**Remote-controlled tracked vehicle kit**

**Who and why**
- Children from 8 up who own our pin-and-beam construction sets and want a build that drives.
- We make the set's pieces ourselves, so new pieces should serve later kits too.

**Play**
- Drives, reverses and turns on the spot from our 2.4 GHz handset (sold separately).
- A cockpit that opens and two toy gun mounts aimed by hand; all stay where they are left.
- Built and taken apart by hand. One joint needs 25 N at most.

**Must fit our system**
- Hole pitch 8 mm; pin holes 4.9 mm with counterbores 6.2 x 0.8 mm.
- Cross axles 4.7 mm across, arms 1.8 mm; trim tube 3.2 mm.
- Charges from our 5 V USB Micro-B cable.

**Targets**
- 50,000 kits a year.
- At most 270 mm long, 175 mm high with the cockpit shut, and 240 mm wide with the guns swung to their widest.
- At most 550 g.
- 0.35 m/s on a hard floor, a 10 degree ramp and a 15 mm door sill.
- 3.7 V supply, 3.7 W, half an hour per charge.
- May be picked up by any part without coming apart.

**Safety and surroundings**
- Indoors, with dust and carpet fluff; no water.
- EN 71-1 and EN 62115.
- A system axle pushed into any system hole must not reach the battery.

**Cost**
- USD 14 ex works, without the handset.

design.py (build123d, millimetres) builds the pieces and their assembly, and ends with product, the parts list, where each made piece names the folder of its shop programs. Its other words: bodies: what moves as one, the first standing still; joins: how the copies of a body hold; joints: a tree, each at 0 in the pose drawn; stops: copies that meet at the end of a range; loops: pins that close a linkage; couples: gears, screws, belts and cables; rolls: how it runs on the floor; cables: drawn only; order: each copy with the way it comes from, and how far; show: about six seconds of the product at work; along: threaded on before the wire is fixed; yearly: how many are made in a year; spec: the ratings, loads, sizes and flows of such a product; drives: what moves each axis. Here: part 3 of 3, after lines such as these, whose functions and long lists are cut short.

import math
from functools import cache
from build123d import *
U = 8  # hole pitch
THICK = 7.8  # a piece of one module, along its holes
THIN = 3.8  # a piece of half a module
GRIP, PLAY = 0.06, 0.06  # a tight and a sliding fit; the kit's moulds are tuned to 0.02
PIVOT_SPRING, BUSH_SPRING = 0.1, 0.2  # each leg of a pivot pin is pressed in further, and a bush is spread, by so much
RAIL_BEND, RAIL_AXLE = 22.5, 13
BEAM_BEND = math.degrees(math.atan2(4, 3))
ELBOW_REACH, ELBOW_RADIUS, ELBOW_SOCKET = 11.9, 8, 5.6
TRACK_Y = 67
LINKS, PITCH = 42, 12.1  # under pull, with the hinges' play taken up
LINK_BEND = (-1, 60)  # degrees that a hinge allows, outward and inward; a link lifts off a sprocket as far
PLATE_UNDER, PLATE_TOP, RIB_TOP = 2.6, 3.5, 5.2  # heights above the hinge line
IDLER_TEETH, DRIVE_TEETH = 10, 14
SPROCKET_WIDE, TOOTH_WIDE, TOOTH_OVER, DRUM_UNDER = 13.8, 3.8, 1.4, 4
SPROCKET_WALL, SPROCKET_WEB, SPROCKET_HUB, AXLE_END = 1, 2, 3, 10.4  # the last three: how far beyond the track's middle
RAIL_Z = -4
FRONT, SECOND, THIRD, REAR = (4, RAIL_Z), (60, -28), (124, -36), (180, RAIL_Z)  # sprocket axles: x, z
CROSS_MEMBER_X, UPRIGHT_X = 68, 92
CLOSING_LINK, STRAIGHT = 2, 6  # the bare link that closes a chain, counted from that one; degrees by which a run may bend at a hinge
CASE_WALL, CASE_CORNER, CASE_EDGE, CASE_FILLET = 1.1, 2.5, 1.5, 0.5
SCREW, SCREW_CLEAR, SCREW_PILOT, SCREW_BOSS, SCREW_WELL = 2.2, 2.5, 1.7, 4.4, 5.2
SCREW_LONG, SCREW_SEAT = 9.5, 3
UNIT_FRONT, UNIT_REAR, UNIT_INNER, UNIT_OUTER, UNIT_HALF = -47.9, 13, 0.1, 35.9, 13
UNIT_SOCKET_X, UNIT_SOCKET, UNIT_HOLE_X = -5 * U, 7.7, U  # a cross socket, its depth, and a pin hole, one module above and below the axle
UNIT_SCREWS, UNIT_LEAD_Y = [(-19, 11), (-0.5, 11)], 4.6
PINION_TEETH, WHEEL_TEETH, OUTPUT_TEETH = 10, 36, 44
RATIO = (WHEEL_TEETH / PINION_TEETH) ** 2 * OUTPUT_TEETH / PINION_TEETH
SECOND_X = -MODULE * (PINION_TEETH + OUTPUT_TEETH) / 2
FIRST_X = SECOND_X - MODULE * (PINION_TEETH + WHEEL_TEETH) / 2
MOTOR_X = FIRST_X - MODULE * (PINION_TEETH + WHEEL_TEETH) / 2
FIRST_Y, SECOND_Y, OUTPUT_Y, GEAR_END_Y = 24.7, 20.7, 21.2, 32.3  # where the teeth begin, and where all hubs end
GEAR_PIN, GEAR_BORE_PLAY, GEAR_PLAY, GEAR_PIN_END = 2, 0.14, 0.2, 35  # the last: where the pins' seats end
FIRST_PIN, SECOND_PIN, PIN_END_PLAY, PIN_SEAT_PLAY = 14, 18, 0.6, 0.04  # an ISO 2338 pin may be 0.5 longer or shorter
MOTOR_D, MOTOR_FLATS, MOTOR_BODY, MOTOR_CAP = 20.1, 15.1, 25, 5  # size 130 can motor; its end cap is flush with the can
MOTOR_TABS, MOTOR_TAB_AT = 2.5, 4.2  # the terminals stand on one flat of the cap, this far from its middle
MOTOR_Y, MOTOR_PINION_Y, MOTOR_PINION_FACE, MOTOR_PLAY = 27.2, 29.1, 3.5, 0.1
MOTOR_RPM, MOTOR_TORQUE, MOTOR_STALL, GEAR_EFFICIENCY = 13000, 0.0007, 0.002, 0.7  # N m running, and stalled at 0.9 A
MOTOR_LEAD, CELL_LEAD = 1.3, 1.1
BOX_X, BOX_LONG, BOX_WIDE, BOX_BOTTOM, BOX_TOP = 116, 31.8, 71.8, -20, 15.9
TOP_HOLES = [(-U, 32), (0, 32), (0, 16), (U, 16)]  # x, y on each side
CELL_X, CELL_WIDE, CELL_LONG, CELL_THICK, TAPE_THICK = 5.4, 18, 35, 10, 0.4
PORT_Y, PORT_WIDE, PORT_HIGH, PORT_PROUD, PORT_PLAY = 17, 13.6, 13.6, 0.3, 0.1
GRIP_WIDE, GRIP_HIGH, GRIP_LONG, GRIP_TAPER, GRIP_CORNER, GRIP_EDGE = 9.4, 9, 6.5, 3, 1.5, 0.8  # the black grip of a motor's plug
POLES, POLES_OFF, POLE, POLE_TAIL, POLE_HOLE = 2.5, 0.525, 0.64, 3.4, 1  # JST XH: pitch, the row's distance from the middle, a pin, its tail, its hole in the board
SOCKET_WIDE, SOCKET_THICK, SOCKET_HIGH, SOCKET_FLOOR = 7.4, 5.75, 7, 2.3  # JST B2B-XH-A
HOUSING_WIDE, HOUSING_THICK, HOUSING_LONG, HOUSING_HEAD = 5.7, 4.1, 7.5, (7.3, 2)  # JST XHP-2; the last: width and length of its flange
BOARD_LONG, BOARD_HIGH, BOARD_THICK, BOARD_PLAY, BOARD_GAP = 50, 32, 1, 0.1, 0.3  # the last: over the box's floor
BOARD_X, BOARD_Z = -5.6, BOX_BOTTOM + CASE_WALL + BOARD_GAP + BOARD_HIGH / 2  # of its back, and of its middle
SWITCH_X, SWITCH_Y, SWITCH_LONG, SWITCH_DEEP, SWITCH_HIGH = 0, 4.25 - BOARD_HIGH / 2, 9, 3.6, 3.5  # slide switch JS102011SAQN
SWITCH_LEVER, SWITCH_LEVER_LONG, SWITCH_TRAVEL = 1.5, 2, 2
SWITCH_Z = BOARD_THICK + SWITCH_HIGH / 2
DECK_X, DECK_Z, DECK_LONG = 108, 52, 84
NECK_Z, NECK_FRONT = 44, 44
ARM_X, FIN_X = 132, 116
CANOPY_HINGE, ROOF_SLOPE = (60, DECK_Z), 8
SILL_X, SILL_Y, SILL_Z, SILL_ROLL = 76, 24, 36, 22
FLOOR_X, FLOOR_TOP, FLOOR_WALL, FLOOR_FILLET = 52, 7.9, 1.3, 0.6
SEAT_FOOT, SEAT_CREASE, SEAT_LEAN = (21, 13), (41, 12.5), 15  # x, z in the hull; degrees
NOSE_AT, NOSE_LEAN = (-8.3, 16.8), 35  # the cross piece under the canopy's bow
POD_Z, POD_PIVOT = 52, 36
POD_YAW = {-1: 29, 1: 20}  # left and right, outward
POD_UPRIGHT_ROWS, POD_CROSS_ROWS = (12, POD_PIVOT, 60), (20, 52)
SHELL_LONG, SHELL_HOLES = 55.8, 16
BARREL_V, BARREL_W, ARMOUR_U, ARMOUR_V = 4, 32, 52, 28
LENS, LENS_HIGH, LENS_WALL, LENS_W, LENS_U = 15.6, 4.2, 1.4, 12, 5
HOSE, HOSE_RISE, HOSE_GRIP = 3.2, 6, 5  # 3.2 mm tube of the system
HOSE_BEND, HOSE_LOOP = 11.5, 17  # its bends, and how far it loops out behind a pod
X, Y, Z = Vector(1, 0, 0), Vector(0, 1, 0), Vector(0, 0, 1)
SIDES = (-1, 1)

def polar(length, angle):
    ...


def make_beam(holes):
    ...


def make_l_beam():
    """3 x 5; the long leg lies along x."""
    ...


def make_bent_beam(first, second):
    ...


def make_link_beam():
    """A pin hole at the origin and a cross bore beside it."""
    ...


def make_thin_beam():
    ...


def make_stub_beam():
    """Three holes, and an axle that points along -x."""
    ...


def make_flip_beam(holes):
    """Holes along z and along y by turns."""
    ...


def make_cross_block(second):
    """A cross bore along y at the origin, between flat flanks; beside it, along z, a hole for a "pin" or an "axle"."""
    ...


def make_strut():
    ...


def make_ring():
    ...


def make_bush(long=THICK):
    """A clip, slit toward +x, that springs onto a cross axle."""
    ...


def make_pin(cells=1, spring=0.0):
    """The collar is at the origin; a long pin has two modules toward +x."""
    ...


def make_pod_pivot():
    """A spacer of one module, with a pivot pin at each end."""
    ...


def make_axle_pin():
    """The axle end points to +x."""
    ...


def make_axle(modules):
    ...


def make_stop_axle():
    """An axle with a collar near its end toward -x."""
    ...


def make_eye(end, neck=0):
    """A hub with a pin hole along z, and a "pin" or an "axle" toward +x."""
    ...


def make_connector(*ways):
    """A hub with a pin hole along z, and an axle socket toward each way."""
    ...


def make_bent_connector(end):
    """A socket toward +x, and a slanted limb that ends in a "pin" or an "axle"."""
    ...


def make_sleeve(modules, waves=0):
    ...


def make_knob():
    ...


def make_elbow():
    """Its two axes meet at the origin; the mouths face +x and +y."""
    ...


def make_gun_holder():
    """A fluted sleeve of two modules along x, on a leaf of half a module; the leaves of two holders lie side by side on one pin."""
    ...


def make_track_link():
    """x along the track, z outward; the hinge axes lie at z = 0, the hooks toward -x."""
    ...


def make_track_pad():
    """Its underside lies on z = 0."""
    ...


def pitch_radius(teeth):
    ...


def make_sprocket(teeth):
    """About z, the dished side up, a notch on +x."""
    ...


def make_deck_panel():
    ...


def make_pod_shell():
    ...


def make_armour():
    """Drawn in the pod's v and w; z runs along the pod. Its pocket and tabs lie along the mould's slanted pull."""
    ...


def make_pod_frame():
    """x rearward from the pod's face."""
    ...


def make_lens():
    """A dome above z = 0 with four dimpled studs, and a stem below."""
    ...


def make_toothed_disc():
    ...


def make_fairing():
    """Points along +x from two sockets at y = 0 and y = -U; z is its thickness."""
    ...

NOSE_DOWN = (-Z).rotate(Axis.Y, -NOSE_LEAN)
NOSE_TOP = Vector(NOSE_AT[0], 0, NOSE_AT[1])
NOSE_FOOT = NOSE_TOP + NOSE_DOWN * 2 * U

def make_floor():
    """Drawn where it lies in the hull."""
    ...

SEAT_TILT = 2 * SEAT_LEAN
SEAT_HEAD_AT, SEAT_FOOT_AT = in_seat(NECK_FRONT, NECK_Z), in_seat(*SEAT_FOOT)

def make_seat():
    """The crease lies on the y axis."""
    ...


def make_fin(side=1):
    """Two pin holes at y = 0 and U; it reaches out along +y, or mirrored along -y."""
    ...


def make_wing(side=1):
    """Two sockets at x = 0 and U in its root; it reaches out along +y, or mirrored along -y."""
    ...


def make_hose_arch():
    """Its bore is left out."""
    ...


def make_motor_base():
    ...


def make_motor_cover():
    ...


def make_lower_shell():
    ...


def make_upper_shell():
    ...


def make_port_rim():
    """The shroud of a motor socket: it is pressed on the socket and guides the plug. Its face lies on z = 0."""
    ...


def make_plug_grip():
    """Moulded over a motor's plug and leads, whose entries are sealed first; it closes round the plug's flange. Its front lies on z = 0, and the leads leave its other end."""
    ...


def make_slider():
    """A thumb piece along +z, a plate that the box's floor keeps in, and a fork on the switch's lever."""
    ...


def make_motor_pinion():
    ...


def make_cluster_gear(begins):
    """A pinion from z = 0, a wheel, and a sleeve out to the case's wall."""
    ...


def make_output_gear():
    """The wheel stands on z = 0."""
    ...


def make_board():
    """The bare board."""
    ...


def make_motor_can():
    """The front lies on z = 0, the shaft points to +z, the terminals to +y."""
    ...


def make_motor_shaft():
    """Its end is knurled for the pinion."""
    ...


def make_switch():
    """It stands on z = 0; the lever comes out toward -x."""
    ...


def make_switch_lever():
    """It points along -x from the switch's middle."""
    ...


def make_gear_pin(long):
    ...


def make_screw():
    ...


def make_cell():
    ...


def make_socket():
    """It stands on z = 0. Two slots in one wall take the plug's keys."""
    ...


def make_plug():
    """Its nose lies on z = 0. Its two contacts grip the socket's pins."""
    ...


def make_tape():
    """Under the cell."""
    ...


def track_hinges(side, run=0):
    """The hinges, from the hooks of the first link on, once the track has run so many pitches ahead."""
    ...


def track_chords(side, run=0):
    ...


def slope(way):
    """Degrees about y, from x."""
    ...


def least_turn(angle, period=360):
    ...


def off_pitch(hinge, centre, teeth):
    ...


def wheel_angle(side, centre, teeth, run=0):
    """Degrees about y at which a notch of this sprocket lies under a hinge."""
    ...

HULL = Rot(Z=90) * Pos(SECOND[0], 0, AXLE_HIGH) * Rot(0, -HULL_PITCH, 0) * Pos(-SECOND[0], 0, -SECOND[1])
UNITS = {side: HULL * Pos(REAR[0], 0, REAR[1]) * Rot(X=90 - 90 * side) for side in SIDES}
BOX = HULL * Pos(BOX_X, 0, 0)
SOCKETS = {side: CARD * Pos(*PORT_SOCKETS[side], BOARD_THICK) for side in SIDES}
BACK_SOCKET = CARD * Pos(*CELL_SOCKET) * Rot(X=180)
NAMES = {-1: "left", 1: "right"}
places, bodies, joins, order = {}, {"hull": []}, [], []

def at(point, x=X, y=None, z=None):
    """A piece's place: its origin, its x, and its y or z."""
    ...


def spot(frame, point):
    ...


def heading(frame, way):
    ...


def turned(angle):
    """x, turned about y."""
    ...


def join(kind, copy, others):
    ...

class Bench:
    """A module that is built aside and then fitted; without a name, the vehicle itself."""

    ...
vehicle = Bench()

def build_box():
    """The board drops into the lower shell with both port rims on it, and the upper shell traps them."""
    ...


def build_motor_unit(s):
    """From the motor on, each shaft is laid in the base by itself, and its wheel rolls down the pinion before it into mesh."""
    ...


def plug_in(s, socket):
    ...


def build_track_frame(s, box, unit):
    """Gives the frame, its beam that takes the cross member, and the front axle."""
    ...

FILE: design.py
def build_cross_member(splices):
    bench = Bench("cross member")
    front = bench.put("Cross beam", at((CROSS_MEMBER_X - U, -32, RAIL_Z), Y, z=X))
    pins = {y: bench.pin((CROSS_MEMBER_X - U / 2, y, RAIL_Z), X, [front], "Long pin") for y in (-32, -24, 24, 32)}
    for s in SIDES:
        bench.put("Eye pin", at((CROSS_MEMBER_X, s * 32, RAIL_Z), s * Y, z=X), X, snap=[pins[s * 32], splices[s]])
    rear = bench.put("Cross beam", at((CROSS_MEMBER_X + U, -32, RAIL_Z), Y, z=X), X, snap=pins.values())
    x = UPRIGHT_X - U
    sole = bench.put("Bulkhead beam", at((x, -24, RAIL_Z), Y), X, snap=[bench.pin((x - U / 2, s * 16, RAIL_Z), X, [rear]) for s in SIDES])
    pins = [bench.pin((x, s * U, 0), Z, [sole], "Long pin") for s in SIDES]
    blocks = [bench.put("Cross block", at((UPRIGHT_X, s * U, U / 2), -X), Z, snap=[pin]) for s, pin in zip(SIDES, pins)]
    bench.put("Beam 3", at((x, -U, 1.5 * U), Y), Z, snap=pins)
    eyes = [bench.put("Eye pin", at((FLOOR_X, s * U, RAIL_Z)), -X, snap=[front]) for s in SIDES]
    return bench, [bench.pin((FLOOR_X, s * U, 0), Z, [eye]) for s, eye in zip(SIDES, eyes)], blocks


def build_wheel(s, name, centre, teeth, axle=None, inner_bush=None, gear=None, shaft=None):
    """inner_bush: y of a bush that is shut in between two beams, or between the motor unit and a beam. shaft: an axle that is in the frame already."""
    (x, z), out, body = centre, s * Y, f"{NAMES[s]} {name}"
    notch, bench = turned(wheel_angle(s, centre, teeth)), Bench(body=body)

    def hub_at(piece, y, way, **holds):
        return bench.put(piece, at((x, s * y, z), notch, z=out), way, 30, **holds)

    if not shaft:
        held = {"clamp": [hub_at("Bush", inner_bush, -Z)], "press": [gear] if gear else []}
        shaft = bench.put(f"Wheel axle {axle}", at((x, s * (TRACK_Y + AXLE_END - axle * U / 2), z), out, notch), out, axle * U, **held)
    if z == RAIL_Z:
        hub_at("Bush", 56, out, clamp=[shaft])
    sprocket = hub_at("Drive sprocket" if gear else "Idler sprocket", TRACK_Y, out, press=[shaft])
    hub_at("Wheel bush", TRACK_Y + SPROCKET_HUB + U / 4, out, clamp=[shaft])
    return sprocket


def link_body(s, k):
    return f"{NAMES[s]} link {k % LINKS + 1}"


def build_track(s):
    """The straight runs are hooked together flat on the bench, and all pads are pressed in there. Run by run, and link by link where a sprocket backs the bar,
    the chain is hooked on from outside; the last link swings up into the first from inside the top run."""
    hinges, chords, links, runs = track_hinges(s), track_chords(s), [], []
    frames = [HULL * at(a + chord / 2 + Y * s * TRACK_Y, chord.normalized(), Y) for a, chord in zip(hinges, chords)]
    for k, frame in enumerate(frames[:-1]):
        begins = not k or chords[k].get_angle(chords[k - 1]) > STRAIGHT
        if begins:
            runs.append((Bench(frame=frame), Bench(f"{NAMES[s]} track from link {k + 1}")))
        run = runs[-1][1]
        run.frame = frame
        links.append(run.put("Track link", Pos(), None if begins else Z, 6, link_body(s, k), snap=links[-1:]))
        if (k + CLOSING_LINK) % 2 == 0:
            run.put("Track pad", Pos(Z=RIB_TOP), Z, 4.5, link_body(s, k), snap=links[-1:])
    for place, run in runs:
        place.fit(run, Z, 6)
    last, swing = Bench(frame=frames[-1]), 360 / IDLER_TEETH
    moves = [Z.rotate(Axis.Y, swing) * 4, turned(swing) * 6 - Z * 4, s * Y * 45]
    order.append({"put": [last.lay("Track link", Pos(), link_body(s, LINKS - 1), snap=[links[-1], links[0]])], "path": [heading(last.frame, move) for move in moves],
                  "turn": {"at": spot(last.frame, (-PITCH / 2, 0, 0)), "axis": heading(last.frame, Y), "angle": swing}})


ARM_ROOT = Vector(ARM_X, 48, 36)  # where a pod's arm bends
ARM_WAY = Vector(-math.sin(math.radians(BEAM_BEND)), math.cos(math.radians(BEAM_BEND)))


def on_arm(s, holes):
    point = ARM_ROOT + ARM_WAY * holes * U
    return Vector(point.X, s * point.Y, point.Z)


def build_bearers(box, blocks):
    """What stands on the receiver box, except the fins, the upright and the necks' ends. Gives the pins for the deck, and the pods' pivots."""
    feet = {FIN_X: [], ARM_X: []}
    for s in SIDES:
        pins = [vehicle.pin((BOX_X + x, s * y, 16), Z, [box], piece) for (x, y), piece in zip(TOP_HOLES[2:], ("Long pin", "Pin"))]
        runner = vehicle.put("Beam 3", at((FIN_X, s * 16, 20)), Z, snap=pins)
        feet[FIN_X].append(pins[0])
        feet[ARM_X].append(vehicle.pin((ARM_X, s * 16, 24), Z, [runner]))
    bearers = {x: vehicle.put("Beam 11", at((x, -40, 28), Y), Z, snap=pins) for x, pins in feet.items()}
    stools = {x: vehicle.put("Beam 3", at((x, -U, 36), Y), Z, snap=[vehicle.pin((x, 0, 32), Z, [bearers[x]])]) for x in bearers}
    for_deck, pivots = {s: [vehicle.pin((x, s * U, 40), Z, [stool], "Pale long pin") for x, stool in stools.items()] for s in SIDES}, {}
    bench = Bench("necks with the upright")
    necks = {-1: bench.put("Neck beam", at((NECK_FRONT, -U, NECK_Z), z=Y), snap=for_deck[-1])}
    pin = bench.pin((UPRIGHT_X, -U / 2, NECK_Z), Y, [necks[-1]], "Long pin")
    bench.put("Beam 7", at((UPRIGHT_X, 0, NECK_Z), -Z, z=Y), Y, snap=[pin])
    necks[1] = bench.put("Neck beam", at((NECK_FRONT, U, NECK_Z), z=Y), Y, snap=[pin, *for_deck[1]])
    vehicle.fit(bench, Z)
    vehicle.put("Pale axle 3", at((UPRIGHT_X, 0, U / 2), Y), -Y, 24, press=blocks)
    for s in SIDES:
        pins, neck = for_deck[s], necks[s]
        pins.append(vehicle.pin((DECK_X - U, s * U, 48), Z, [neck], "Pale pin"))
        holders = [vehicle.pin((ARM_X, s * y, 32), Z, [bearers[ARM_X]], "Pale long pin") for y in (24, 32, 40)]
        inward = (on_arm(s, 0) - on_arm(s, 1)).normalized()
        arm = vehicle.put("Pod arm", at(on_arm(s, 4), inward, z=-s * Z), Z, snap=holders)
        pivots[s] = vehicle.pin(on_arm(s, 4) + Z * U, Z, [arm], "Pod pivot")
        vehicle.put(f"{NAMES[-s].title()} fin", at((ARM_X, s * 32, NECK_Z), -X), Z, snap=holders[1:])
        posts = [vehicle.pin((FIN_X, s * y, 32), Z, [bearers[FIN_X]], "Pale long pin") for y in (32, 40)]
        vehicle.put("Beam 3", at((FIN_X, s * 24, 36), s * Y), Z, snap=posts)
        vehicle.put(f"{NAMES[s].title()} fin", at((FIN_X, s * 32, NECK_Z)), Z, snap=posts)
        for_deck[s] = pins + holders[:1]
    return for_deck, pivots


RAMP = Vector(polar(1, BEAM_BEND)[0], 0, polar(1, BEAM_BEND)[1])


def on_ramp(holes, y=0):
    return Vector(DECK_X + 5 * U, y, DECK_Z) + RAMP * holes * U


def build_deck(pins):
    bench, decks, eyes = Bench("deck"), {}, {}
    decks[-1] = bench.put("Deck panel", at((DECK_X, -U, DECK_Z), -X), snap=pins[-1])
    axles = [bench.put("Axle 3", at((DECK_X + x, 0, DECK_Z), Y), Y, press=[decks[-1]]) for x in (-32, -16, 0, 32)]
    bench.put("Spine beam", at((DECK_X - 5 * U, 0, DECK_Z), z=Y), Y)
    ramp = bench.put("Spine ramp", at((DECK_X, 0, DECK_Z), X, Z), Y)
    decks[1] = bench.put("Deck panel", at((DECK_X, U, DECK_Z)), Y, snap=pins[1], press=axles)
    for s in SIDES:
        eyes[s] = [bench.put("Eye pin", at((x, s * SILL_Y, SILL_Z), Z), -Z, snap=[decks[s]]) for x in (SILL_X, SILL_X + 2 * U)]
    vehicle.fit(bench, Z)
    for s in SIDES:
        vehicle.put("Hose arch", at((DECK_X, s * U, DECK_Z + THICK / 2)), Z, 8, press=[pins[s][0], pins[s][2]])
    return decks, eyes, ramp


def build_tail(ramp):
    def along_top(holes, y=0):
        return on_ramp(4, y) + X * holes * U

    def boom(s, pins):
        return vehicle.put("Tail boom", at(along_top(3, s * U), -X, -Z), s * Y, snap=pins)

    pins = [vehicle.put("Long pin", at(on_ramp(2, -U / 2), Y), -Y, snap=[ramp])]
    left = boom(-1, pins)
    pins += [vehicle.pin(along_top(holes, -U / 2), Y, [left], "Pale long pin") for holes in (0, 3)]
    vehicle.put("Pale ring", at(along_top(0), z=Y), Y, snap=pins[1:2])
    vehicle.put("Tail beam", at(along_top(2), z=Y), Y, snap=pins[2:])
    boom(1, pins)
    vehicle.put("Pale ring", at(along_top(1), z=Y), Z)
    lower = [vehicle.put("Axle 5", at(on_ramp(holes), Y, RAMP), Y, 40) for holes in (1, 3)]
    upper = [vehicle.put("Axle 5", at(along_top(holes), Y), Y, 40) for holes in (1, 2)]
    bar = vehicle.put("Axle 7", at(along_top(4), Y), Y, 40)
    for s in SIDES:
        vehicle.put("Strut", at(on_ramp(1, s * 16), RAMP, z=Y), s * Y, press=lower)
        vehicle.put(f"{NAMES[s].title()} wing", at(along_top(1, s * 12)), s * Y, press=upper)
        vehicle.put("Tail sleeve", at(along_top(4, s * 12), Y), s * Y, 30, press=[bar])
        vehicle.put("Tail knob", at(along_top(4, s * 24), Y), s * Y, press=[bar])


SEAT = HULL * at((SEAT_CREASE[0], 0, SEAT_CREASE[1]), Z.rotate(Axis.Y, SEAT_TILT), Y)


def build_cockpit(floor_pins):
    floor = vehicle.put("Floor", at((0, 0, 0)), Z, 10, snap=floor_pins)
    seat = Bench(frame=SEAT).put("Seat", at((0, 0, 0)), Z + X * 0.5, 30)
    seat_axle(seat, "Axle 2", SEAT_FOOT_AT)
    return floor, seat


def seat_axle(seat, piece, point):
    Bench(frame=SEAT).put(piece, at((point.X, 0, point.Y), Y), Y, 22, press=[seat])


def build_nose(floor):
    bench, back = Bench("nose"), turned(-NOSE_LEAN)
    strut = bench.put("Strut", at(NOSE_TOP, NOSE_DOWN, z=Y))
    axle = bench.put("Pale axle 3", at(NOSE_TOP, Y, back), Y, press=[strut])
    blocks = [bench.put("Nose block", at(NOSE_TOP + s * U * Y, NOSE_DOWN, Y), s * Y, press=[axle]) for s in SIDES]
    for s, block in zip(SIDES, blocks):
        bench.put("Axle 3", at(NOSE_TOP + NOSE_DOWN * U + s * U * Y + back * 10.5, back, Y), back, press=[block])
    vehicle.fit(bench, -NOSE_DOWN)
    vehicle.put("Axle 2", at(NOSE_FOOT, Y, back), Y, 16, press=[strut, floor])
    return strut


def build_sill(s, eyes):
    """The bent connector is rolled, so that the rail runs in toward the nose; the rail itself stands upright again on a pin."""
    knee = Vector(SILL_X - 3 * U, s * SILL_Y, SILL_Z)
    up = Z.rotate(Axis.X, -s * SILL_ROLL)
    ahead = -turned(-RAIL_BEND).rotate(Axis.X, -s * SILL_ROLL)
    bench = Bench(f"{NAMES[s]} sill", HULL * at(knee, ahead, Z.cross(ahead).normalized()))
    lower = bench.put("Straight connector", at((4 * U, 0, -U)))
    upper = bench.put("Straight connector", at((4 * U, 0, 0)), Z, snap=[bench.pin((4 * U, 0, -U / 2), Z, [lower])])
    axles = [bench.put("Axle 2", at((5.5 * U, 0, z)), X, press=[holder]) for z, holder in ((0, upper), (-U, lower))]
    bench.put("Fairing", at((5.5 * U + 0.1, 0, 0), X, Z), X, press=axles)
    axle = bench.put("Axle 3", at((2 * U, 0, -U)), -X, press=[lower])
    band = bench.put("Pale link beam", at((2 * U, 0, 0), -Z, z=X), -X, press=[axle])
    bench.put("Grey bush", at((U, 0, -U), -Z, z=X), -X, clamp=[axle])
    bench.frame = HULL
    bend = bench.put("Sill knee", at(knee, X, -up), -ahead, snap=[band])
    stub = bench.put("Axle pin", at(knee + X * 1.5 * U, -X, up.cross(X)), X, press=[bend])
    link = bench.put("Link beam", at(knee + X * 2 * U, s * Y, z=X), X, snap=[stub])
    pins = [vehicle.pin((SILL_X + k * 2 * U, s * (SILL_Y + U / 2), SILL_Z), s * Y, [eye]) for k, eye in enumerate(eyes)]
    bench.put("Stub beam", at((SILL_X, s * (SILL_Y + U), SILL_Z), z=Y), X, press=[link], snap=pins)
    vehicle.fit(bench, s * Y, 10)


def build_canopy(decks):
    hinge = Vector(CANOPY_HINGE[0], 0, CANOPY_HINGE[1])
    roof, rail = -turned(-ROOF_SLOPE), -turned(-ROOF_SLOPE - RAIL_BEND)
    knee = hinge + roof * 3 * U
    bow = knee + rail * 6 * U
    halves, knees, elbows, pivots = {}, {}, {}, {}
    for s in SIDES:
        bench = halves[s] = Bench("canopy" if s < 0 else "right canopy rail", body="canopy")
        side = s * 2 * U * Y
        knees[s] = bench.put("Bent connector", at(knee + side, -roof, z=Y))
        axle = bench.put("Axle 2", at(knee + side - roof * 1.5 * U, roof, Y), -roof, press=[knees[s]])
        eye = bench.put("End connector", at(hinge + side, roof, z=Y), -roof, press=[axle])
        pin = bench.put("Pivot pin", at(hinge + side * 0.75, Y), -s * Y, 10, "hull")
        bench.put("Eye axle", at(hinge + side / 2, z=Y), -s * Y, 10, "hull", snap=[pin], press=[decks[s]])
        sleeve = bench.put("Ribbed sleeve", at(knee + side + rail * 3 * U, rail, Y), rail, press=[knees[s]])
        axle = bench.put("Axle 2", at(bow + side - rail * (ELBOW_REACH - ELBOW_SOCKET + U), rail, Y), rail, press=[sleeve])
        elbows[s] = bench.put("Elbow", at(bow + side, *((-rail, Y) if s < 0 else (-Y, -rail))), rail, press=[axle])
        pivots[s] = [pin, eye]
    bench = halves[-1]
    stub = bench.put("Axle pin", at(knee - Y * 1.5 * U, Y, rail), Y, snap=[knees[-1]])
    bar = bench.put("Ribbed sleeve", at(knee, Y, rail), Y, press=[stub])
    bench.put("Axle pin", at(knee + Y * 1.5 * U, -Y, rail), Y, press=[bar], snap=[knees[1]])
    bench.put("Axle 2", at(bow, Y, rail), Y, press=elbows.values())
    ring = bench.put("Bow ring", at(bow, rail, z=Y), Y)
    bench.fit(halves[1], Y)
    vehicle.fit(bench, -X, 10)
    return pivots, ring


def pod_frame_at(s):
    return HULL * Pos(on_arm(s, 4).X, on_arm(s, 4).Y, POD_Z) * Rot(Z=-s * POD_YAW[s]) * Pos(X=-POD_PIVOT)


def build_pod(s):
    name = f"{NAMES[s]} pod"
    bench, hood = Bench(name, pod_frame_at(s), name), Bench(f"{name}'s shells", pod_frame_at(s), name)
    middle, rear = SHELL_LONG / 2 + 0.1, POD_UPRIGHT_ROWS[-1]
    rows = (middle - SHELL_HOLES, middle + SHELL_HOLES)
    frame = bench.put("Pod frame", at((0, 0, 0)))
    post = bench.put("Lens post", at((POD_UPRIGHT_ROWS[0], 0, LENS_W), -Z, z=X), Z, snap=[frame])
    bench.put("Lens", at((LENS_U, 0, LENS_W), Y, z=-X), -X, press=[post])
    rails, studs = {}, {}
    for v in SIDES:
        rails[v] = bench.put("Pod rail", at((U / 2, v * 2 * U, 0), z=Y), v * Y, snap=[bench.pin((u, v * 1.5 * U, 0), v * Y, [frame]) for u in POD_CROSS_ROWS])
        studs[v] = [bench.pin((u, v * 2 * U, U / 2), Z, [rails[v]], "Axle pin") for u in rows]
    shell = hood.put("Pod shell", at((middle, -2 * U, U), X, Z), press=studs[-1])
    pins = [hood.pin((u, -U / 2, 3 * U), Y, [shell], "Long pin") for u in rows]
    hood.put("Ring", at((rows[0], 0, 3 * U), z=Y), Y, snap=pins[:1])
    holders = {v: hood.put("Gun holder", at((rows[1] - U / 2, v * BARREL_V, BARREL_W), -v * X, -Z), Y, snap=pins[1:]) for v in SIDES}
    hood.put("Pod shell", at((middle, 2 * U, U), -X, Z), Y, snap=pins, press=studs[1])
    bench.fit(hood, Z)
    stand = bench.put("Grey end connector", at((rear, 0, 2 * U), -Z, z=X), Z, 30, press=[bench.pin((rear, 0, U / 2), Z, [frame], "Axle pin")])
    for v in SIDES:
        stub = bench.pin((POD_PIVOT, v * 2.5 * U, 0), v * Y, [rails[v]], "Grey axle pin")
        stay = bench.put("Thin beam", at((POD_PIVOT, v * 2.75 * U, 0), z=Y), v * Y, press=[stub])
        bench.put("Half bush", at((POD_PIVOT, v * 3.25 * U, 0), -Z, z=Y), v * Y, clamp=[stub])
        flank = Bench(f"{name}'s {NAMES[v]} armour", pod_frame_at(s), name)
        pin = flank.pin((ARMOUR_U + U / 2, v * ARMOUR_V, 0), X, [flank.put("Pod armour", at((ARMOUR_U, 0, 0), v * Y, Z))])
        flank.put("Grey eye axle", at((ARMOUR_U + U, v * ARMOUR_V, 0), -v * Y, z=X), X, snap=[pin], press=[stay])
        bench.fit(flank, v * Y)
        barrel = bench.put("Axle 7", at((4.5 * U, v * BARREL_V, BARREL_W)), -X, 60, press=[holders[v]])
        bench.put("Bush", at((ARMOUR_U + U, v * BARREL_V, BARREL_W), -Z, z=X), X, clamp=[barrel])
        bench.put("Barrel", at((5, v * BARREL_V, BARREL_W)), -X, press=[barrel])
    bench.put("Toothed disc", at((rear + U, 0, 2 * U), Y, z=X), X, snap=[bench.pin((rear + U / 2, 0, 2 * U), X, [stand])])
    vehicle.fit(bench, Z)
    return frame


lower_shell, upper_shell, port_sockets, power_switch = build_box()
(left_unit, left_train), (right_unit, right_train) = (build_motor_unit(s) for s in SIDES)
trains = {-1: left_train, 1: right_train}
left_frame, left_splice, left_axle = build_track_frame(-1, lower_shell, left_train)
right_frame, right_splice, right_axle = build_track_frame(1, lower_shell, right_train)
cross_member, floor_pins, cross_blocks = build_cross_member({-1: left_splice, 1: right_splice})
vehicle.fit(left_frame, -Y)
vehicle.fit(left_unit, Y)
join("snap", right_train[-1], [vehicle.pin((REAR[0] + UNIT_HOLE_X, 0, REAR[1] - U), Y, [left_train[1]])])
vehicle.fit(right_unit, Y)
for s in SIDES:
    plug_in(s, port_sockets[s])
vehicle.fit(cross_member, Y)
vehicle.fit(right_frame, Y)
IDLERS = {"front idler": FRONT, "second idler": SECOND, "third idler": THIRD}
sprockets = {}
for s, axle in zip(SIDES, (left_axle, right_axle)):
    for name, centre in IDLERS.items():
        sprockets[s, name] = build_wheel(s, name, centre, IDLER_TEETH, 5, 48, shaft=axle if centre == FRONT else None)
sprockets |= {(s, "drive wheel"): build_wheel(s, "drive wheel", REAR, DRIVE_TEETH, 7, 40, trains[s]["output"]) for s in SIDES}
for s in SIDES:
    build_track(s)
floor, seat = build_cockpit(floor_pins)
nose_strut = build_nose(floor)
deck_pins, pod_pivots = build_bearers(upper_shell, cross_blocks)
seat_axle(seat, "Axle 3", SEAT_HEAD_AT)
decks, sill_eyes, ramp = build_deck(deck_pins)
build_tail(ramp)
for s in SIDES:
    build_sill(s, sill_eyes[s])
canopy_pivots, bow_ring = build_canopy(decks)
pod_frames = {s: build_pod(s) for s in SIDES}


def copies(piece, shape):
    return [place * shape for place in places[piece]]


if __name__ == "__main__":
    assembly = Compound(children=[
        *copies("Beam 3", make_beam(3)),  # Beam 3
        *copies("Tail beam", make_beam(3)),  # Tail beam
        *copies("Beam 5", make_beam(5)),  # Beam 5
        *copies("Spine beam", make_beam(5)),  # Spine beam
        *copies("Beam 7", make_beam(7)),  # Beam 7
        *copies("Cross beam", make_beam(9)),  # Cross beam
        *copies("Beam 11", make_beam(11)),  # Beam 11
        *copies("Beam 13", make_beam(13)),  # Beam 13
        *copies("L beam", make_l_beam()),  # L beam
        *copies("Spine ramp", make_bent_beam(6, 4)),  # Spine ramp
        *copies("Pod arm", make_bent_beam(5, 4)),  # Pod arm
        *copies("Tail boom", make_bent_beam(4, 4)),  # Tail boom
        *copies("Link beam", make_link_beam()),  # Link beam
        *copies("Pale link beam", make_link_beam()),  # Pale link beam
        *copies("Thin beam", make_thin_beam()),  # Thin beam
        *copies("Stub beam", make_stub_beam()),  # Stub beam
        *copies("Pod rail", make_flip_beam(7)),  # Pod rail
        *copies("Bulkhead beam", make_flip_beam(7)),  # Bulkhead beam
        *copies("Neck beam", make_flip_beam(13)),  # Neck beam
        *copies("Nose block", make_cross_block("axle")),  # Nose block
        *copies("Cross block", make_cross_block("pin")),  # Cross block
        *copies("Strut", make_strut()),  # Strut
        *copies("Ring", make_ring()),  # Ring
        *copies("Pale ring", make_ring()),  # Pale ring
        *copies("Bow ring", make_ring()),  # Bow ring
        *copies("Bush", make_bush()),  # Bush
        *copies("Grey bush", make_bush()),  # Grey bush
        *copies("Wheel bush", make_bush(THIN)),  # Wheel bush
        *copies("Half bush", make_bush(THIN)),  # Half bush
        *copies("Pin", make_pin()),  # Pin
        *copies("Pale pin", make_pin()),  # Pale pin
        *copies("Pivot pin", make_pin(spring=PIVOT_SPRING)),  # Pivot pin
        *copies("Pod pivot", make_pod_pivot()),  # Pod pivot
        *copies("Long pin", make_pin(2)),  # Long pin
        *copies("Pale long pin", make_pin(2)),  # Pale long pin
        *copies("Axle pin", make_axle_pin()),  # Axle pin
        *copies("Grey axle pin", make_axle_pin()),  # Grey axle pin
        *copies("Axle 2", make_axle(2)),  # Axle 2
        *copies("Axle 3", make_axle(3)),  # Axle 3
        *copies("Pale axle 3", make_axle(3)),  # Pale axle 3
        *copies("Axle 5", make_axle(5)),  # Axle 5
        *copies("Wheel axle 5", make_axle(5)),  # Wheel axle 5
        *copies("Stop axle", make_stop_axle()),  # Stop axle
        *copies("Axle 7", make_axle(7)),  # Axle 7
        *copies("Wheel axle 7", make_axle(7)),  # Wheel axle 7
        *copies("Eye pin", make_eye("pin")),  # Eye pin
        *copies("Lens post", make_eye("pin", U / 2)),  # Lens post
        *copies("Eye axle", make_eye("axle")),  # Eye axle
        *copies("Grey eye axle", make_eye("axle")),  # Grey eye axle
        *copies("End connector", make_connector(X)),  # End connector
        *copies("Grey end connector", make_connector(X)),  # Grey end connector
        *copies("Straight connector", make_connector(X, -X)),  # Straight connector
        *copies("Bent connector", make_bent_connector("axle")),  # Bent connector
        *copies("Sill knee", make_bent_connector("pin")),  # Sill knee
        *copies("Ribbed sleeve", make_sleeve(3, waves=3)),  # Ribbed sleeve
        *copies("Barrel", make_sleeve(3, waves=3)),  # Barrel
        *copies("Tail sleeve", make_sleeve(2)),  # Tail sleeve
        *copies("Tail knob", make_knob()),  # Tail knob
        *copies("Elbow", make_elbow()),  # Elbow
        *copies("Gun holder", make_gun_holder()),  # Gun holder
        *copies("Track link", make_track_link()),  # Track link
        *copies("Track pad", make_track_pad()),  # Track pad
        *copies("Idler sprocket", make_sprocket(IDLER_TEETH)),  # Idler sprocket
        *copies("Drive sprocket", make_sprocket(DRIVE_TEETH)),  # Drive sprocket
        *copies("Deck panel", make_deck_panel()),  # Deck panel
        *copies("Pod shell", make_pod_shell()),  # Pod shell
        *copies("Pod armour", make_armour()),  # Pod armour
        *copies("Pod frame", make_pod_frame()),  # Pod frame
        *copies("Lens", make_lens()),  # Lens
        *copies("Toothed disc", make_toothed_disc()),  # Toothed disc
        *copies("Fairing", make_fairing()),  # Fairing
        *copies("Floor", make_floor()),  # Floor
        *copies("Seat", make_seat()),  # Seat
        *copies("Left fin", make_fin(-1)),  # Left fin
        *copies("Right fin", make_fin(1)),  # Right fin
        *copies("Left wing", make_wing(-1)),  # Left wing
        *copies("Right wing", make_wing(1)),  # Right wing
        *copies("Lower shell", make_lower_shell()),  # Lower shell
        *copies("Upper shell", make_upper_shell()),  # Upper shell
        *copies("Port rim", make_port_rim()),  # Port rim
        *copies("Plug grip", make_plug_grip()),  # Plug grip
        *copies("Slider", make_slider()),  # Slider
        *copies("Motor base", make_motor_base()),  # Motor base
        *copies("Motor cover", make_motor_cover()),  # Motor cover
        *copies("Motor pinion", make_motor_pinion()),  # Motor pinion
        *copies("First gear", make_cluster_gear(FIRST_Y)),  # First gear
        *copies("Second gear", make_cluster_gear(SECOND_Y)),  # Second gear
        *copies("Output gear", make_output_gear()),  # Output gear
        *copies("Board", make_board()),  # Board
        *copies("Motor can", make_motor_can()),  # Motor can
        *copies("Motor shaft", make_motor_shaft()),  # Motor shaft
        *copies("Switch", make_switch()),  # Switch
        *copies("Switch lever", make_switch_lever()),  # Switch lever
        *copies("First gear pin", make_gear_pin(FIRST_PIN)),  # First gear pin
        *copies("Second gear pin", make_gear_pin(SECOND_PIN)),  # Second gear pin
        *copies("Case screw", make_screw()),  # Case screw
        *copies("Socket", make_socket()),  # Socket
        *copies("Plug", make_plug()),  # Plug
        *copies("Cell", make_cell()),  # Cell
        *copies("Foam tape", make_tape()),  # Foam tape
        *copies("Hose arch", make_hose_arch()),  # Hose arch
    ])

# ================================================================ the product
# Pins and bushes spring and are of nylon; the track links snap together many times and are of polypropylene; axles and pivot pins are of acetal.
ABS, POM, PA6, PP, PC, TPE, FR4 = "ABS", "acetal (POM)", "PA6", "PP", "PC", "TPE", "FR4"
BLACK, DARK, GREY, SILVER, PALE, WHITE = (f"{shade} plastic" for shade in ("#1f1f21", "#535457", "#88888b", "#aeb0b4", "#d6d8dc", "#eceef1"))
ORANGE, BLUE, SLATE, CLEAR_BLUE, GREEN = "#f68b12 plastic", "#1b82d6 plastic", "#474a4e rubber", "#4a9cf0 clear plastic", "green"
MOTOR = "small brushed DC motor 130, 3.7 V, 13000 rpm, 5.5 mm knurled shaft, side terminals"
SWITCH = "slide switch JS102011SAQN, 6 V, 0.3 A"


def made(folder, material, finish, **more):
    return {"folder": folder, "material": material, "finish": finish, **more}


pieces = {
    "Beam 3": made("beam_3", ABS, BLACK),
    "Tail beam": made("beam_3", ABS, ORANGE),
    "Beam 5": made("beam_5", ABS, BLACK),
    "Spine beam": made("beam_5", ABS, ORANGE),
    "Beam 7": made("beam_7", ABS, BLACK),
    "Cross beam": made("beam_9", ABS, DARK),
    "Beam 11": made("beam_11", ABS, BLACK),
    "Beam 13": made("beam_13", ABS, BLACK),
    "L beam": made("l_beam", ABS, BLACK),
    "Spine ramp": made("bent_beam_6x4", ABS, ORANGE),
    "Pod arm": made("bent_beam_5x4", ABS, DARK),
    "Tail boom": made("bent_beam_4x4", ABS, PALE),
    "Link beam": made("link_beam", ABS, GREY),
    "Pale link beam": made("link_beam", ABS, SILVER),
    "Thin beam": made("thin_beam", ABS, GREY),
    "Stub beam": made("stub_beam", ABS, GREY),
    "Pod rail": made("flip_beam_7", ABS, GREY),
    "Bulkhead beam": made("flip_beam_7", ABS, BLACK),
    "Neck beam": made("flip_beam_13", ABS, DARK),
    "Nose block": made("nose_block", ABS, PALE),
    "Cross block": made("cross_block", ABS, BLACK),
    "Strut": made("strut", ABS, PALE),
    "Ring": made("ring", ABS, DARK),
    "Pale ring": made("ring", ABS, PALE),
    "Bow ring": made("ring", ABS, ORANGE),
    "Bush": made("bush", PA6, BLACK, flexible=True),
    "Grey bush": made("bush", PA6, GREY, flexible=True),
    "Wheel bush": made("half_bush", PA6, BLACK, flexible=True),
    "Half bush": made("half_bush", PA6, GREY, flexible=True),
    "Pin": made("pin", PA6, BLACK),
    "Pale pin": made("pin", PA6, PALE),
    "Pivot pin": made("pivot_pin", POM, BLACK, flexible=True),
    "Pod pivot": made("pod_pivot", POM, DARK, flexible=True),
    "Long pin": made("long_pin", PA6, BLUE),
    "Pale long pin": made("long_pin", PA6, PALE),
    "Axle pin": made("axle_pin", PA6, BLUE),
    "Grey axle pin": made("axle_pin", PA6, GREY),
    "Axle 2": made("axle_2", POM, BLACK),
    "Axle 3": made("axle_3", POM, BLACK),
    "Pale axle 3": made("axle_3", POM, SILVER),
    "Axle 5": made("axle_5", POM, BLACK),
    "Wheel axle 5": made("axle_5", POM, GREY),
    "Stop axle": made("stop_axle", POM, GREY),
    "Axle 7": made("axle_7", POM, BLACK),
    "Wheel axle 7": made("axle_7", POM, BLACK),
    "Eye pin": made("eye_pin", PA6, BLACK),
    "Lens post": made("lens_post", PA6, BLACK),
    "Eye axle": made("eye_axle", PA6, PALE),
    "Grey eye axle": made("eye_axle", PA6, GREY),
    "End connector": made("end_connector", ABS, PALE),
    "Grey end connector": made("end_connector", ABS, GREY),
    "Straight connector": made("straight_connector", ABS, GREY),
    "Bent connector": made("bent_connector", ABS, PALE),
    "Sill knee": made("sill_knee", ABS, GREY),
    "Ribbed sleeve": made("ribbed_sleeve", ABS, PALE),
    "Barrel": made("ribbed_sleeve", ABS, WHITE),
    "Tail sleeve": made("sleeve", ABS, SILVER),
    "Tail knob": made("knob", ABS, BLACK),
    "Elbow": made("elbow", ABS, PALE),
    "Gun holder": made("gun_holder", ABS, BLACK),
    "Idler sprocket": made("idler_sprocket", ABS, ORANGE),
    "Drive sprocket": made("drive_sprocket", ABS, ORANGE),
    "Track link": made("track_link", PP, GREY),
    "Track pad": made("track_pad", TPE, SLATE),
    "Deck panel": made("deck_panel", ABS, PALE),
    "Pod shell": made("pod_shell", ABS, GREY),
    "Pod armour": made("pod_armour", ABS, PALE),
    "Pod frame": made("pod_frame", ABS, GREY),
    "Lens": made("lens", PC, CLEAR_BLUE),
    "Toothed disc": made("toothed_disc", PA6, BLACK),
    "Fairing": made("fairing", ABS, SILVER),
    "Floor": made("floor", ABS, GREY),
    "Seat": made("seat", ABS, ORANGE),
    "Left fin": made("left_fin", ABS, SILVER),
    "Right fin": made("right_fin", ABS, SILVER),
    "Left wing": made("left_wing", ABS, PALE),
    "Right wing": made("right_wing", ABS, PALE),
    "Lower shell": made("lower_shell", ABS, GREY),
    "Upper shell": made("upper_shell", ABS, GREY),
    "Port rim": made("port_rim", ABS, ORANGE),
    "Plug grip": made("plug_grip", PP, BLACK),
    "Slider": made("slider", ABS, BLACK),
    "Motor base": made("motor_base", ABS, GREY),
    "Motor cover": made("motor_cover", ABS, GREY),
    "Motor pinion": made("motor_pinion", POM, WHITE),
    "First gear": made("first_gear", PA6, WHITE),
    "Second gear": made("second_gear", POM, WHITE),
    "Output gear": made("output_gear", PA6, ORANGE),
    "Board": made("board", FR4, GREEN),
    "Motor can": {"bought": MOTOR, "material": "steel", "finish": "zinc steel", "grams": 16.6},
    "Motor shaft": {"bought": MOTOR, "material": "steel", "finish": "steel", "grams": 0.2},
    "Switch": {"bought": SWITCH, "material": "brass", "finish": "steel", "grams": 0.2},
    "Switch lever": {"bought": SWITCH, "material": "PA6", "finish": BLACK, "grams": 0.02},
    "First gear pin": {"bought": f"ISO2338 {GEAR_PIN}x{FIRST_PIN}"},
    "Second gear pin": {"bought": f"ISO2338 {GEAR_PIN}x{SECOND_PIN}"},
    "Case screw": {"bought": f"TAPPING {SCREW}x{SCREW_LONG}"},
    "Socket": {"bought": "keyed socket JST B2B-XH-A, 2 poles, 3 A", "material": "PA6", "finish": WHITE, "grams": 0.25},
    "Plug": {"bought": "keyed plug JST XHP-2 with two crimp contacts, 3 A", "material": "PA6", "finish": WHITE, "grams": 0.2},
    "Cell": {"bought": "lithium polymer cell 101835, 3.7 V, 625 mAh, 10 C, with protection board and PTC thermistor", "material": "cell in aluminium foil", "finish": "aluminium", "grams": 13.8},
    "Foam tape": {"bought": "double-sided foam tape 15 x 30 x 0.4", "material": "foam", "finish": "black foam", "grams": 0.1},
    "Hose arch": {"bought": "soft PVC tube 3.2, clear blue, 32 long", "material": "PVC", "finish": CLEAR_BLUE, "grams": 0.25, "flexible": True},
}

CANOPY_RANGE = [-0.9, 128]  # from the nose to the deck


def hinge(name, point, axis=Y, **more):
    return {"name": name, "type": "hinge", "on": "hull", "moves": name, "at": spot(HULL, point), "axis": heading(HULL, axis), **more}

@cache
def track_tree(s):
    """Each link, and the one that it hangs on: both ways round from the link whose bar has last come into a notch of the drive sprocket."""
    first = max(k for k, point in enumerate(track_hinges(s)) if off_pitch(point, REAR, DRIVE_TEETH) < PLAY / 10) - 1
    return [(first, None)] + [(first + way * k, first + way * (k - 1)) for way in SIDES for k in range(1, LINKS // 2 + (way > 0))]


def track_joints(s):
    hinges, chords, found = [point + s * TRACK_Y * Y for point in track_hinges(s)], track_chords(s), []
    for k, parent in track_tree(s):
        if parent is None:
            on, point, ends = f"{NAMES[s]} drive wheel", hinges[k + 1], LINK_BEND
        else:
            bent = least_turn(slope(chords[k % LINKS]) - slope(chords[parent % LINKS]))
            on, point, ends = link_body(s, parent), hinges[max(k, parent) % LINKS], sorted(round((k - parent) * end - bent, 1) for end in LINK_BEND)
        found.append(hinge(link_body(s, k), point, on=on, range=list(ends), limp=True))
    return found, {"between": [link_body(s, k), link_body(s, k + 1)], "at": spot(HULL, hinges[(k + 1) % LINKS]), "axis": heading(HULL, Y)}


joints, loops, couples, drives = [], [], [], []
for s, side in NAMES.items():
    train, drive = trains[s], f"{side} drive wheel"
    joints.append(hinge(drive, (REAR[0], s * TRACK_Y, REAR[1])))
    stages = [(f"{side} second gear", SECOND_X, OUTPUT_TEETH, "second", "output"), (f"{side} first gear", FIRST_X, WHEEL_TEETH, "first", "second"), (f"{side} rotor", MOTOR_X, WHEEL_TEETH, "pinion", "first")]
    for (name, x, teeth, small, large), leader in zip(stages, [drive] + [stage[0] for stage in stages]):
        joints.append(hinge(name, (REAR[0] + x, s * MOTOR_Y, REAR[1])))
        couples.append({"follows": name, "drive": leader, "ratio": -teeth / PINION_TEETH, "between": [train[small], train[large]]})
    for name, (x, z) in IDLERS.items():
        joints.append(hinge(f"{side} {name}", (x, s * TRACK_Y, z)))
    chain, loop = track_joints(s)
    joints += chain
    loops.append(loop)
    drives.append({"joint": drive, "by": [train["can"], train["shaft"]], "rated": round(MOTOR_TORQUE * RATIO * GEAR_EFFICIENCY, 3),
                   "peak": round(MOTOR_STALL * RATIO * GEAR_EFFICIENCY, 3), "speed": round(MOTOR_RPM * 6 / RATIO), "brake": False})
    # A pod has no stop, but its tube lets it turn only about 5 degrees further in and 30 further out
    joints.append(hinge(f"{side} pod", on_arm(s, 4) + Z * 2 * U, -s * Z, holds_by=[pod_pivots[s], pod_frames[s]]))
joints.append(hinge("canopy", (CANOPY_HINGE[0], 0, CANOPY_HINGE[1]), range=CANOPY_RANGE, holds_by=canopy_pivots[-1]))
joints.append(hinge("power switch", (BOX_X + BOARD_X - SWITCH_Z, -SWITCH_X, BOARD_Z + SWITCH_Y), -Y, type="slide", range=[-SWITCH_TRAVEL, 0], holds_by=power_switch))

stops = [{"joint": "canopy", "at": end, "between": pair} for end, pair in zip(CANOPY_RANGE, ([bow_ring, nose_strut], [canopy_pivots[-1][1], decks[-1]]))]
stops += [{"joint": "power switch", "at": end, "between": power_switch[::-1]} for end in (-SWITCH_TRAVEL, 0)]


def cable(d, finish, *points):
    """points: (body, frame, place, direction)."""
    return {"d": d, "finish": finish, "through": [[body, spot(frame, place), heading(frame, Vector(way).normalized())] for body, frame, place, way in points]}


# Rails: BAT, 3.7 V from the protected cell, 3 A at most, by two leads and a keyed plug to J4 on the board's back (JST XH, 3 A);
# VM, the same behind Q1, which the switch SW1 opens; 3.3 V, 20 mA, from U2 for the radio and controller A1; VBUS, 5 V, 0.2 A, from the socket J1 for the charger U1.
# Each motor unit has two leads and a keyed plug (JST XH, 3 A), which goes into the orange port on its side. Behind each port is a bridge of 4 A transistors: left J2 and Q2 to Q7, right J3 and Q8 to Q13.
# On a full cell a motor takes 0.9 A blocked, and 1.5 A when it is reversed at full speed (4.2 V and 3 V of its own, on 5 ohms with cell, fuse and bridge).
# A shunt (R4, R5) shows A1 its current, and A1 takes a blocked motor off (over 0.6 A for 1 s). A resettable fuse before the bridge (F1, F2: holds 0.5 A, trips at 1 A)
# carries the running current, and opens on a shorted lead or bridge. The switch cuts both drives.
# There are no brakes, encoders or sensors. The blue tubes are trim. The handset is a unit of its own; it and A1's program are left out
RED, BLACK_LEAD, LEAD_BEND = "red plastic", "black plastic", 5
PLUG_END, GRIP_FACE = SOCKET_FLOOR + HOUSING_LONG, SOCKET_HIGH + PORT_PLAY + GRIP_LONG


def lead(d, finish, *points):
    return cable(d, finish, *[("hull", *point) for point in points])


cables = []
for s, side in NAMES.items():
    for pole in SIDES:  # from the plug up, over the box and the motor unit, and in at its rear
        x, y, unit = -s * pole * POLES / 2, UNIT_LEAD_Y + pole * (MOTOR_LEAD + 0.1) / 2, UNITS[s]
        front, over_box, over_unit = BOARD_X - BOARD_THICK - GRIP_FACE, BOX_TOP + MOTOR_LEAD, s * (UNIT_HALF + MOTOR_LEAD)
        tab = Vector(MOTOR_X + MOTOR_FLATS / 2 + MOTOR_TABS, MOTOR_Y - MOTOR_BODY + MOTOR_CAP / 2, pole * MOTOR_TAB_AT)
        cables.append(lead(MOTOR_LEAD, BLACK_LEAD, (SOCKETS[s], (x, 0, PLUG_END), Z), (SOCKETS[s], (x, 0, GRIP_FACE), Z),
                           (BOX, (front - LEAD_BEND, s * (PORT_Y - LEAD_BEND + pole * 1.2), PORT_HIGH / 2 + LEAD_BEND), (0, -s, 1.2)),
                           (BOX, (front + 2, s * (y + 3), over_box + 1), (1, -0.1 * s, 0)), (BOX, (BOX_LONG / 2 - 2, s * y, over_box), X),
                           (unit, (UNIT_FRONT + 3 * U, y, over_unit), X), (unit, (UNIT_REAR, y, over_unit), X), (unit, (UNIT_REAR + abs(over_unit) / 2, y, over_unit / 2), -s * Z),
                           (unit, (UNIT_REAR, y, 0), -X), (unit, (SECOND_X, y, 0), -X), (unit, tab, -X)))
    cell_end = Vector(CELL_X + LEAD_BEND + 1 + s * 1.2, CELL_LONG / 2, BOX_BOTTOM + CASE_WALL + TAPE_THICK + CELL_THICK / 2)
    cables.append(lead(CELL_LEAD, RED if s < 0 else BLACK_LEAD, (BOX, cell_end, Y), (BOX, cell_end + Vector(0, 4, 4), Z), (BOX, cell_end + Vector(0, 0, U), -Y),
                       (BACK_SOCKET, (-LEAD_BEND - 1, 0, PLUG_END + LEAD_BEND + 1.8 + s * 1.2), X), (BACK_SOCKET, (s * POLES / 2, 0, PLUG_END), -Z)))
    pod, socket = (f"{side} pod", pod_frame_at(s)), Vector(POD_UPRIGHT_ROWS[-1] + 1.5 * U, 0, 2 * U)
    cables.append(cable(HOSE - GRIP, CLEAR_BLUE, ("hull", HULL, (ARM_X, s * U, DECK_Z), Z), ("hull", HULL, (ARM_X, s * U, DECK_Z + 4.5), Z),
                        ("hull", HULL, (ARM_X + U, s * (U + HOSE_BEND), DECK_Z + 4.5 + HOSE_BEND), (1, s, 0)),
                        (*pod, socket + Vector(HOSE_LOOP, -s * HOSE_BEND, -1.5), s * Y), (*pod, socket + X * 0.5, -X), (*pod, socket - X * HOSE_GRIP, -X)))

PODS = [f"{side} pod" for side in NAMES.values()]


def driven(run):
    move = {"roll": run * math.tau * (pitch_radius(IDLER_TEETH) + TOOTH_OVER) / IDLER_TEETH}
    for s, side in NAMES.items():
        for name, centre, teeth in (("drive wheel", REAR, DRIVE_TEETH), ("front idler", FRONT, IDLER_TEETH)):
            even = -360 * run / teeth
            move[f"{side} {name}"] = even + least_turn(wheel_angle(s, centre, teeth, run) - wheel_angle(s, centre, teeth) - even, 360 / teeth)
        turns = [slope(now) - slope(before) for now, before in zip(track_chords(s, run), track_chords(s))]
        (first, _), *others = track_tree(s)
        move[link_body(s, first)] = least_turn(turns[first] - move[f"{side} drive wheel"])
        for k, parent in others:
            if abs(k - first) != LINKS // 4:
                move[link_body(s, k)] = least_turn(turns[k % LINKS] - turns[parent % LINKS])
    return {name: round(value, 3) for name, value in move.items()}


def drive_through(steps, seconds):
    return [{"move": driven(step / SHOW_STEPS), "seconds": seconds / len(steps), "steady": True} for step in steps]


SHOW_PITCHES, SHOW_STEPS = 5, 3
AHEAD = range(SHOW_PITCHES * SHOW_STEPS + 1)

product = {
    "name": "Remote-controlled tracked vehicle, built from a construction kit",
    "yearly": 50000,
    "pieces": pieces,
    "bodies": bodies,
    "joins": joins,
    "joints": joints,
    "loops": loops,
    "stops": stops,
    "couples": couples,
    "drives": drives,
    "cables": cables,
    "order": order,
    "rolls": {"along": [0, -1, 0], "wheels": [[f"{NAMES[s]} {name}", sprockets[s, name]] for s in SIDES for name in ("second idler", "third idler")]},
    "show": [{"move": {"canopy": 75}, "seconds": 0.8},
             {"move": {"canopy": 0, **dict.fromkeys(PODS, -5)}, "seconds": 0.8},
             *drive_through(AHEAD[1:], 1.6),
             {"move": dict.fromkeys(PODS, 25), "seconds": 0.8},
             *drive_through(AHEAD[-2::-1], 1.6),
             {"move": dict.fromkeys(PODS, 0), "seconds": 0.6}],
    "spec": {"size": [236, None, 150], "grams": 480, "volts": 3.7, "watts": 3.7, "run_hours": 0.5},
}
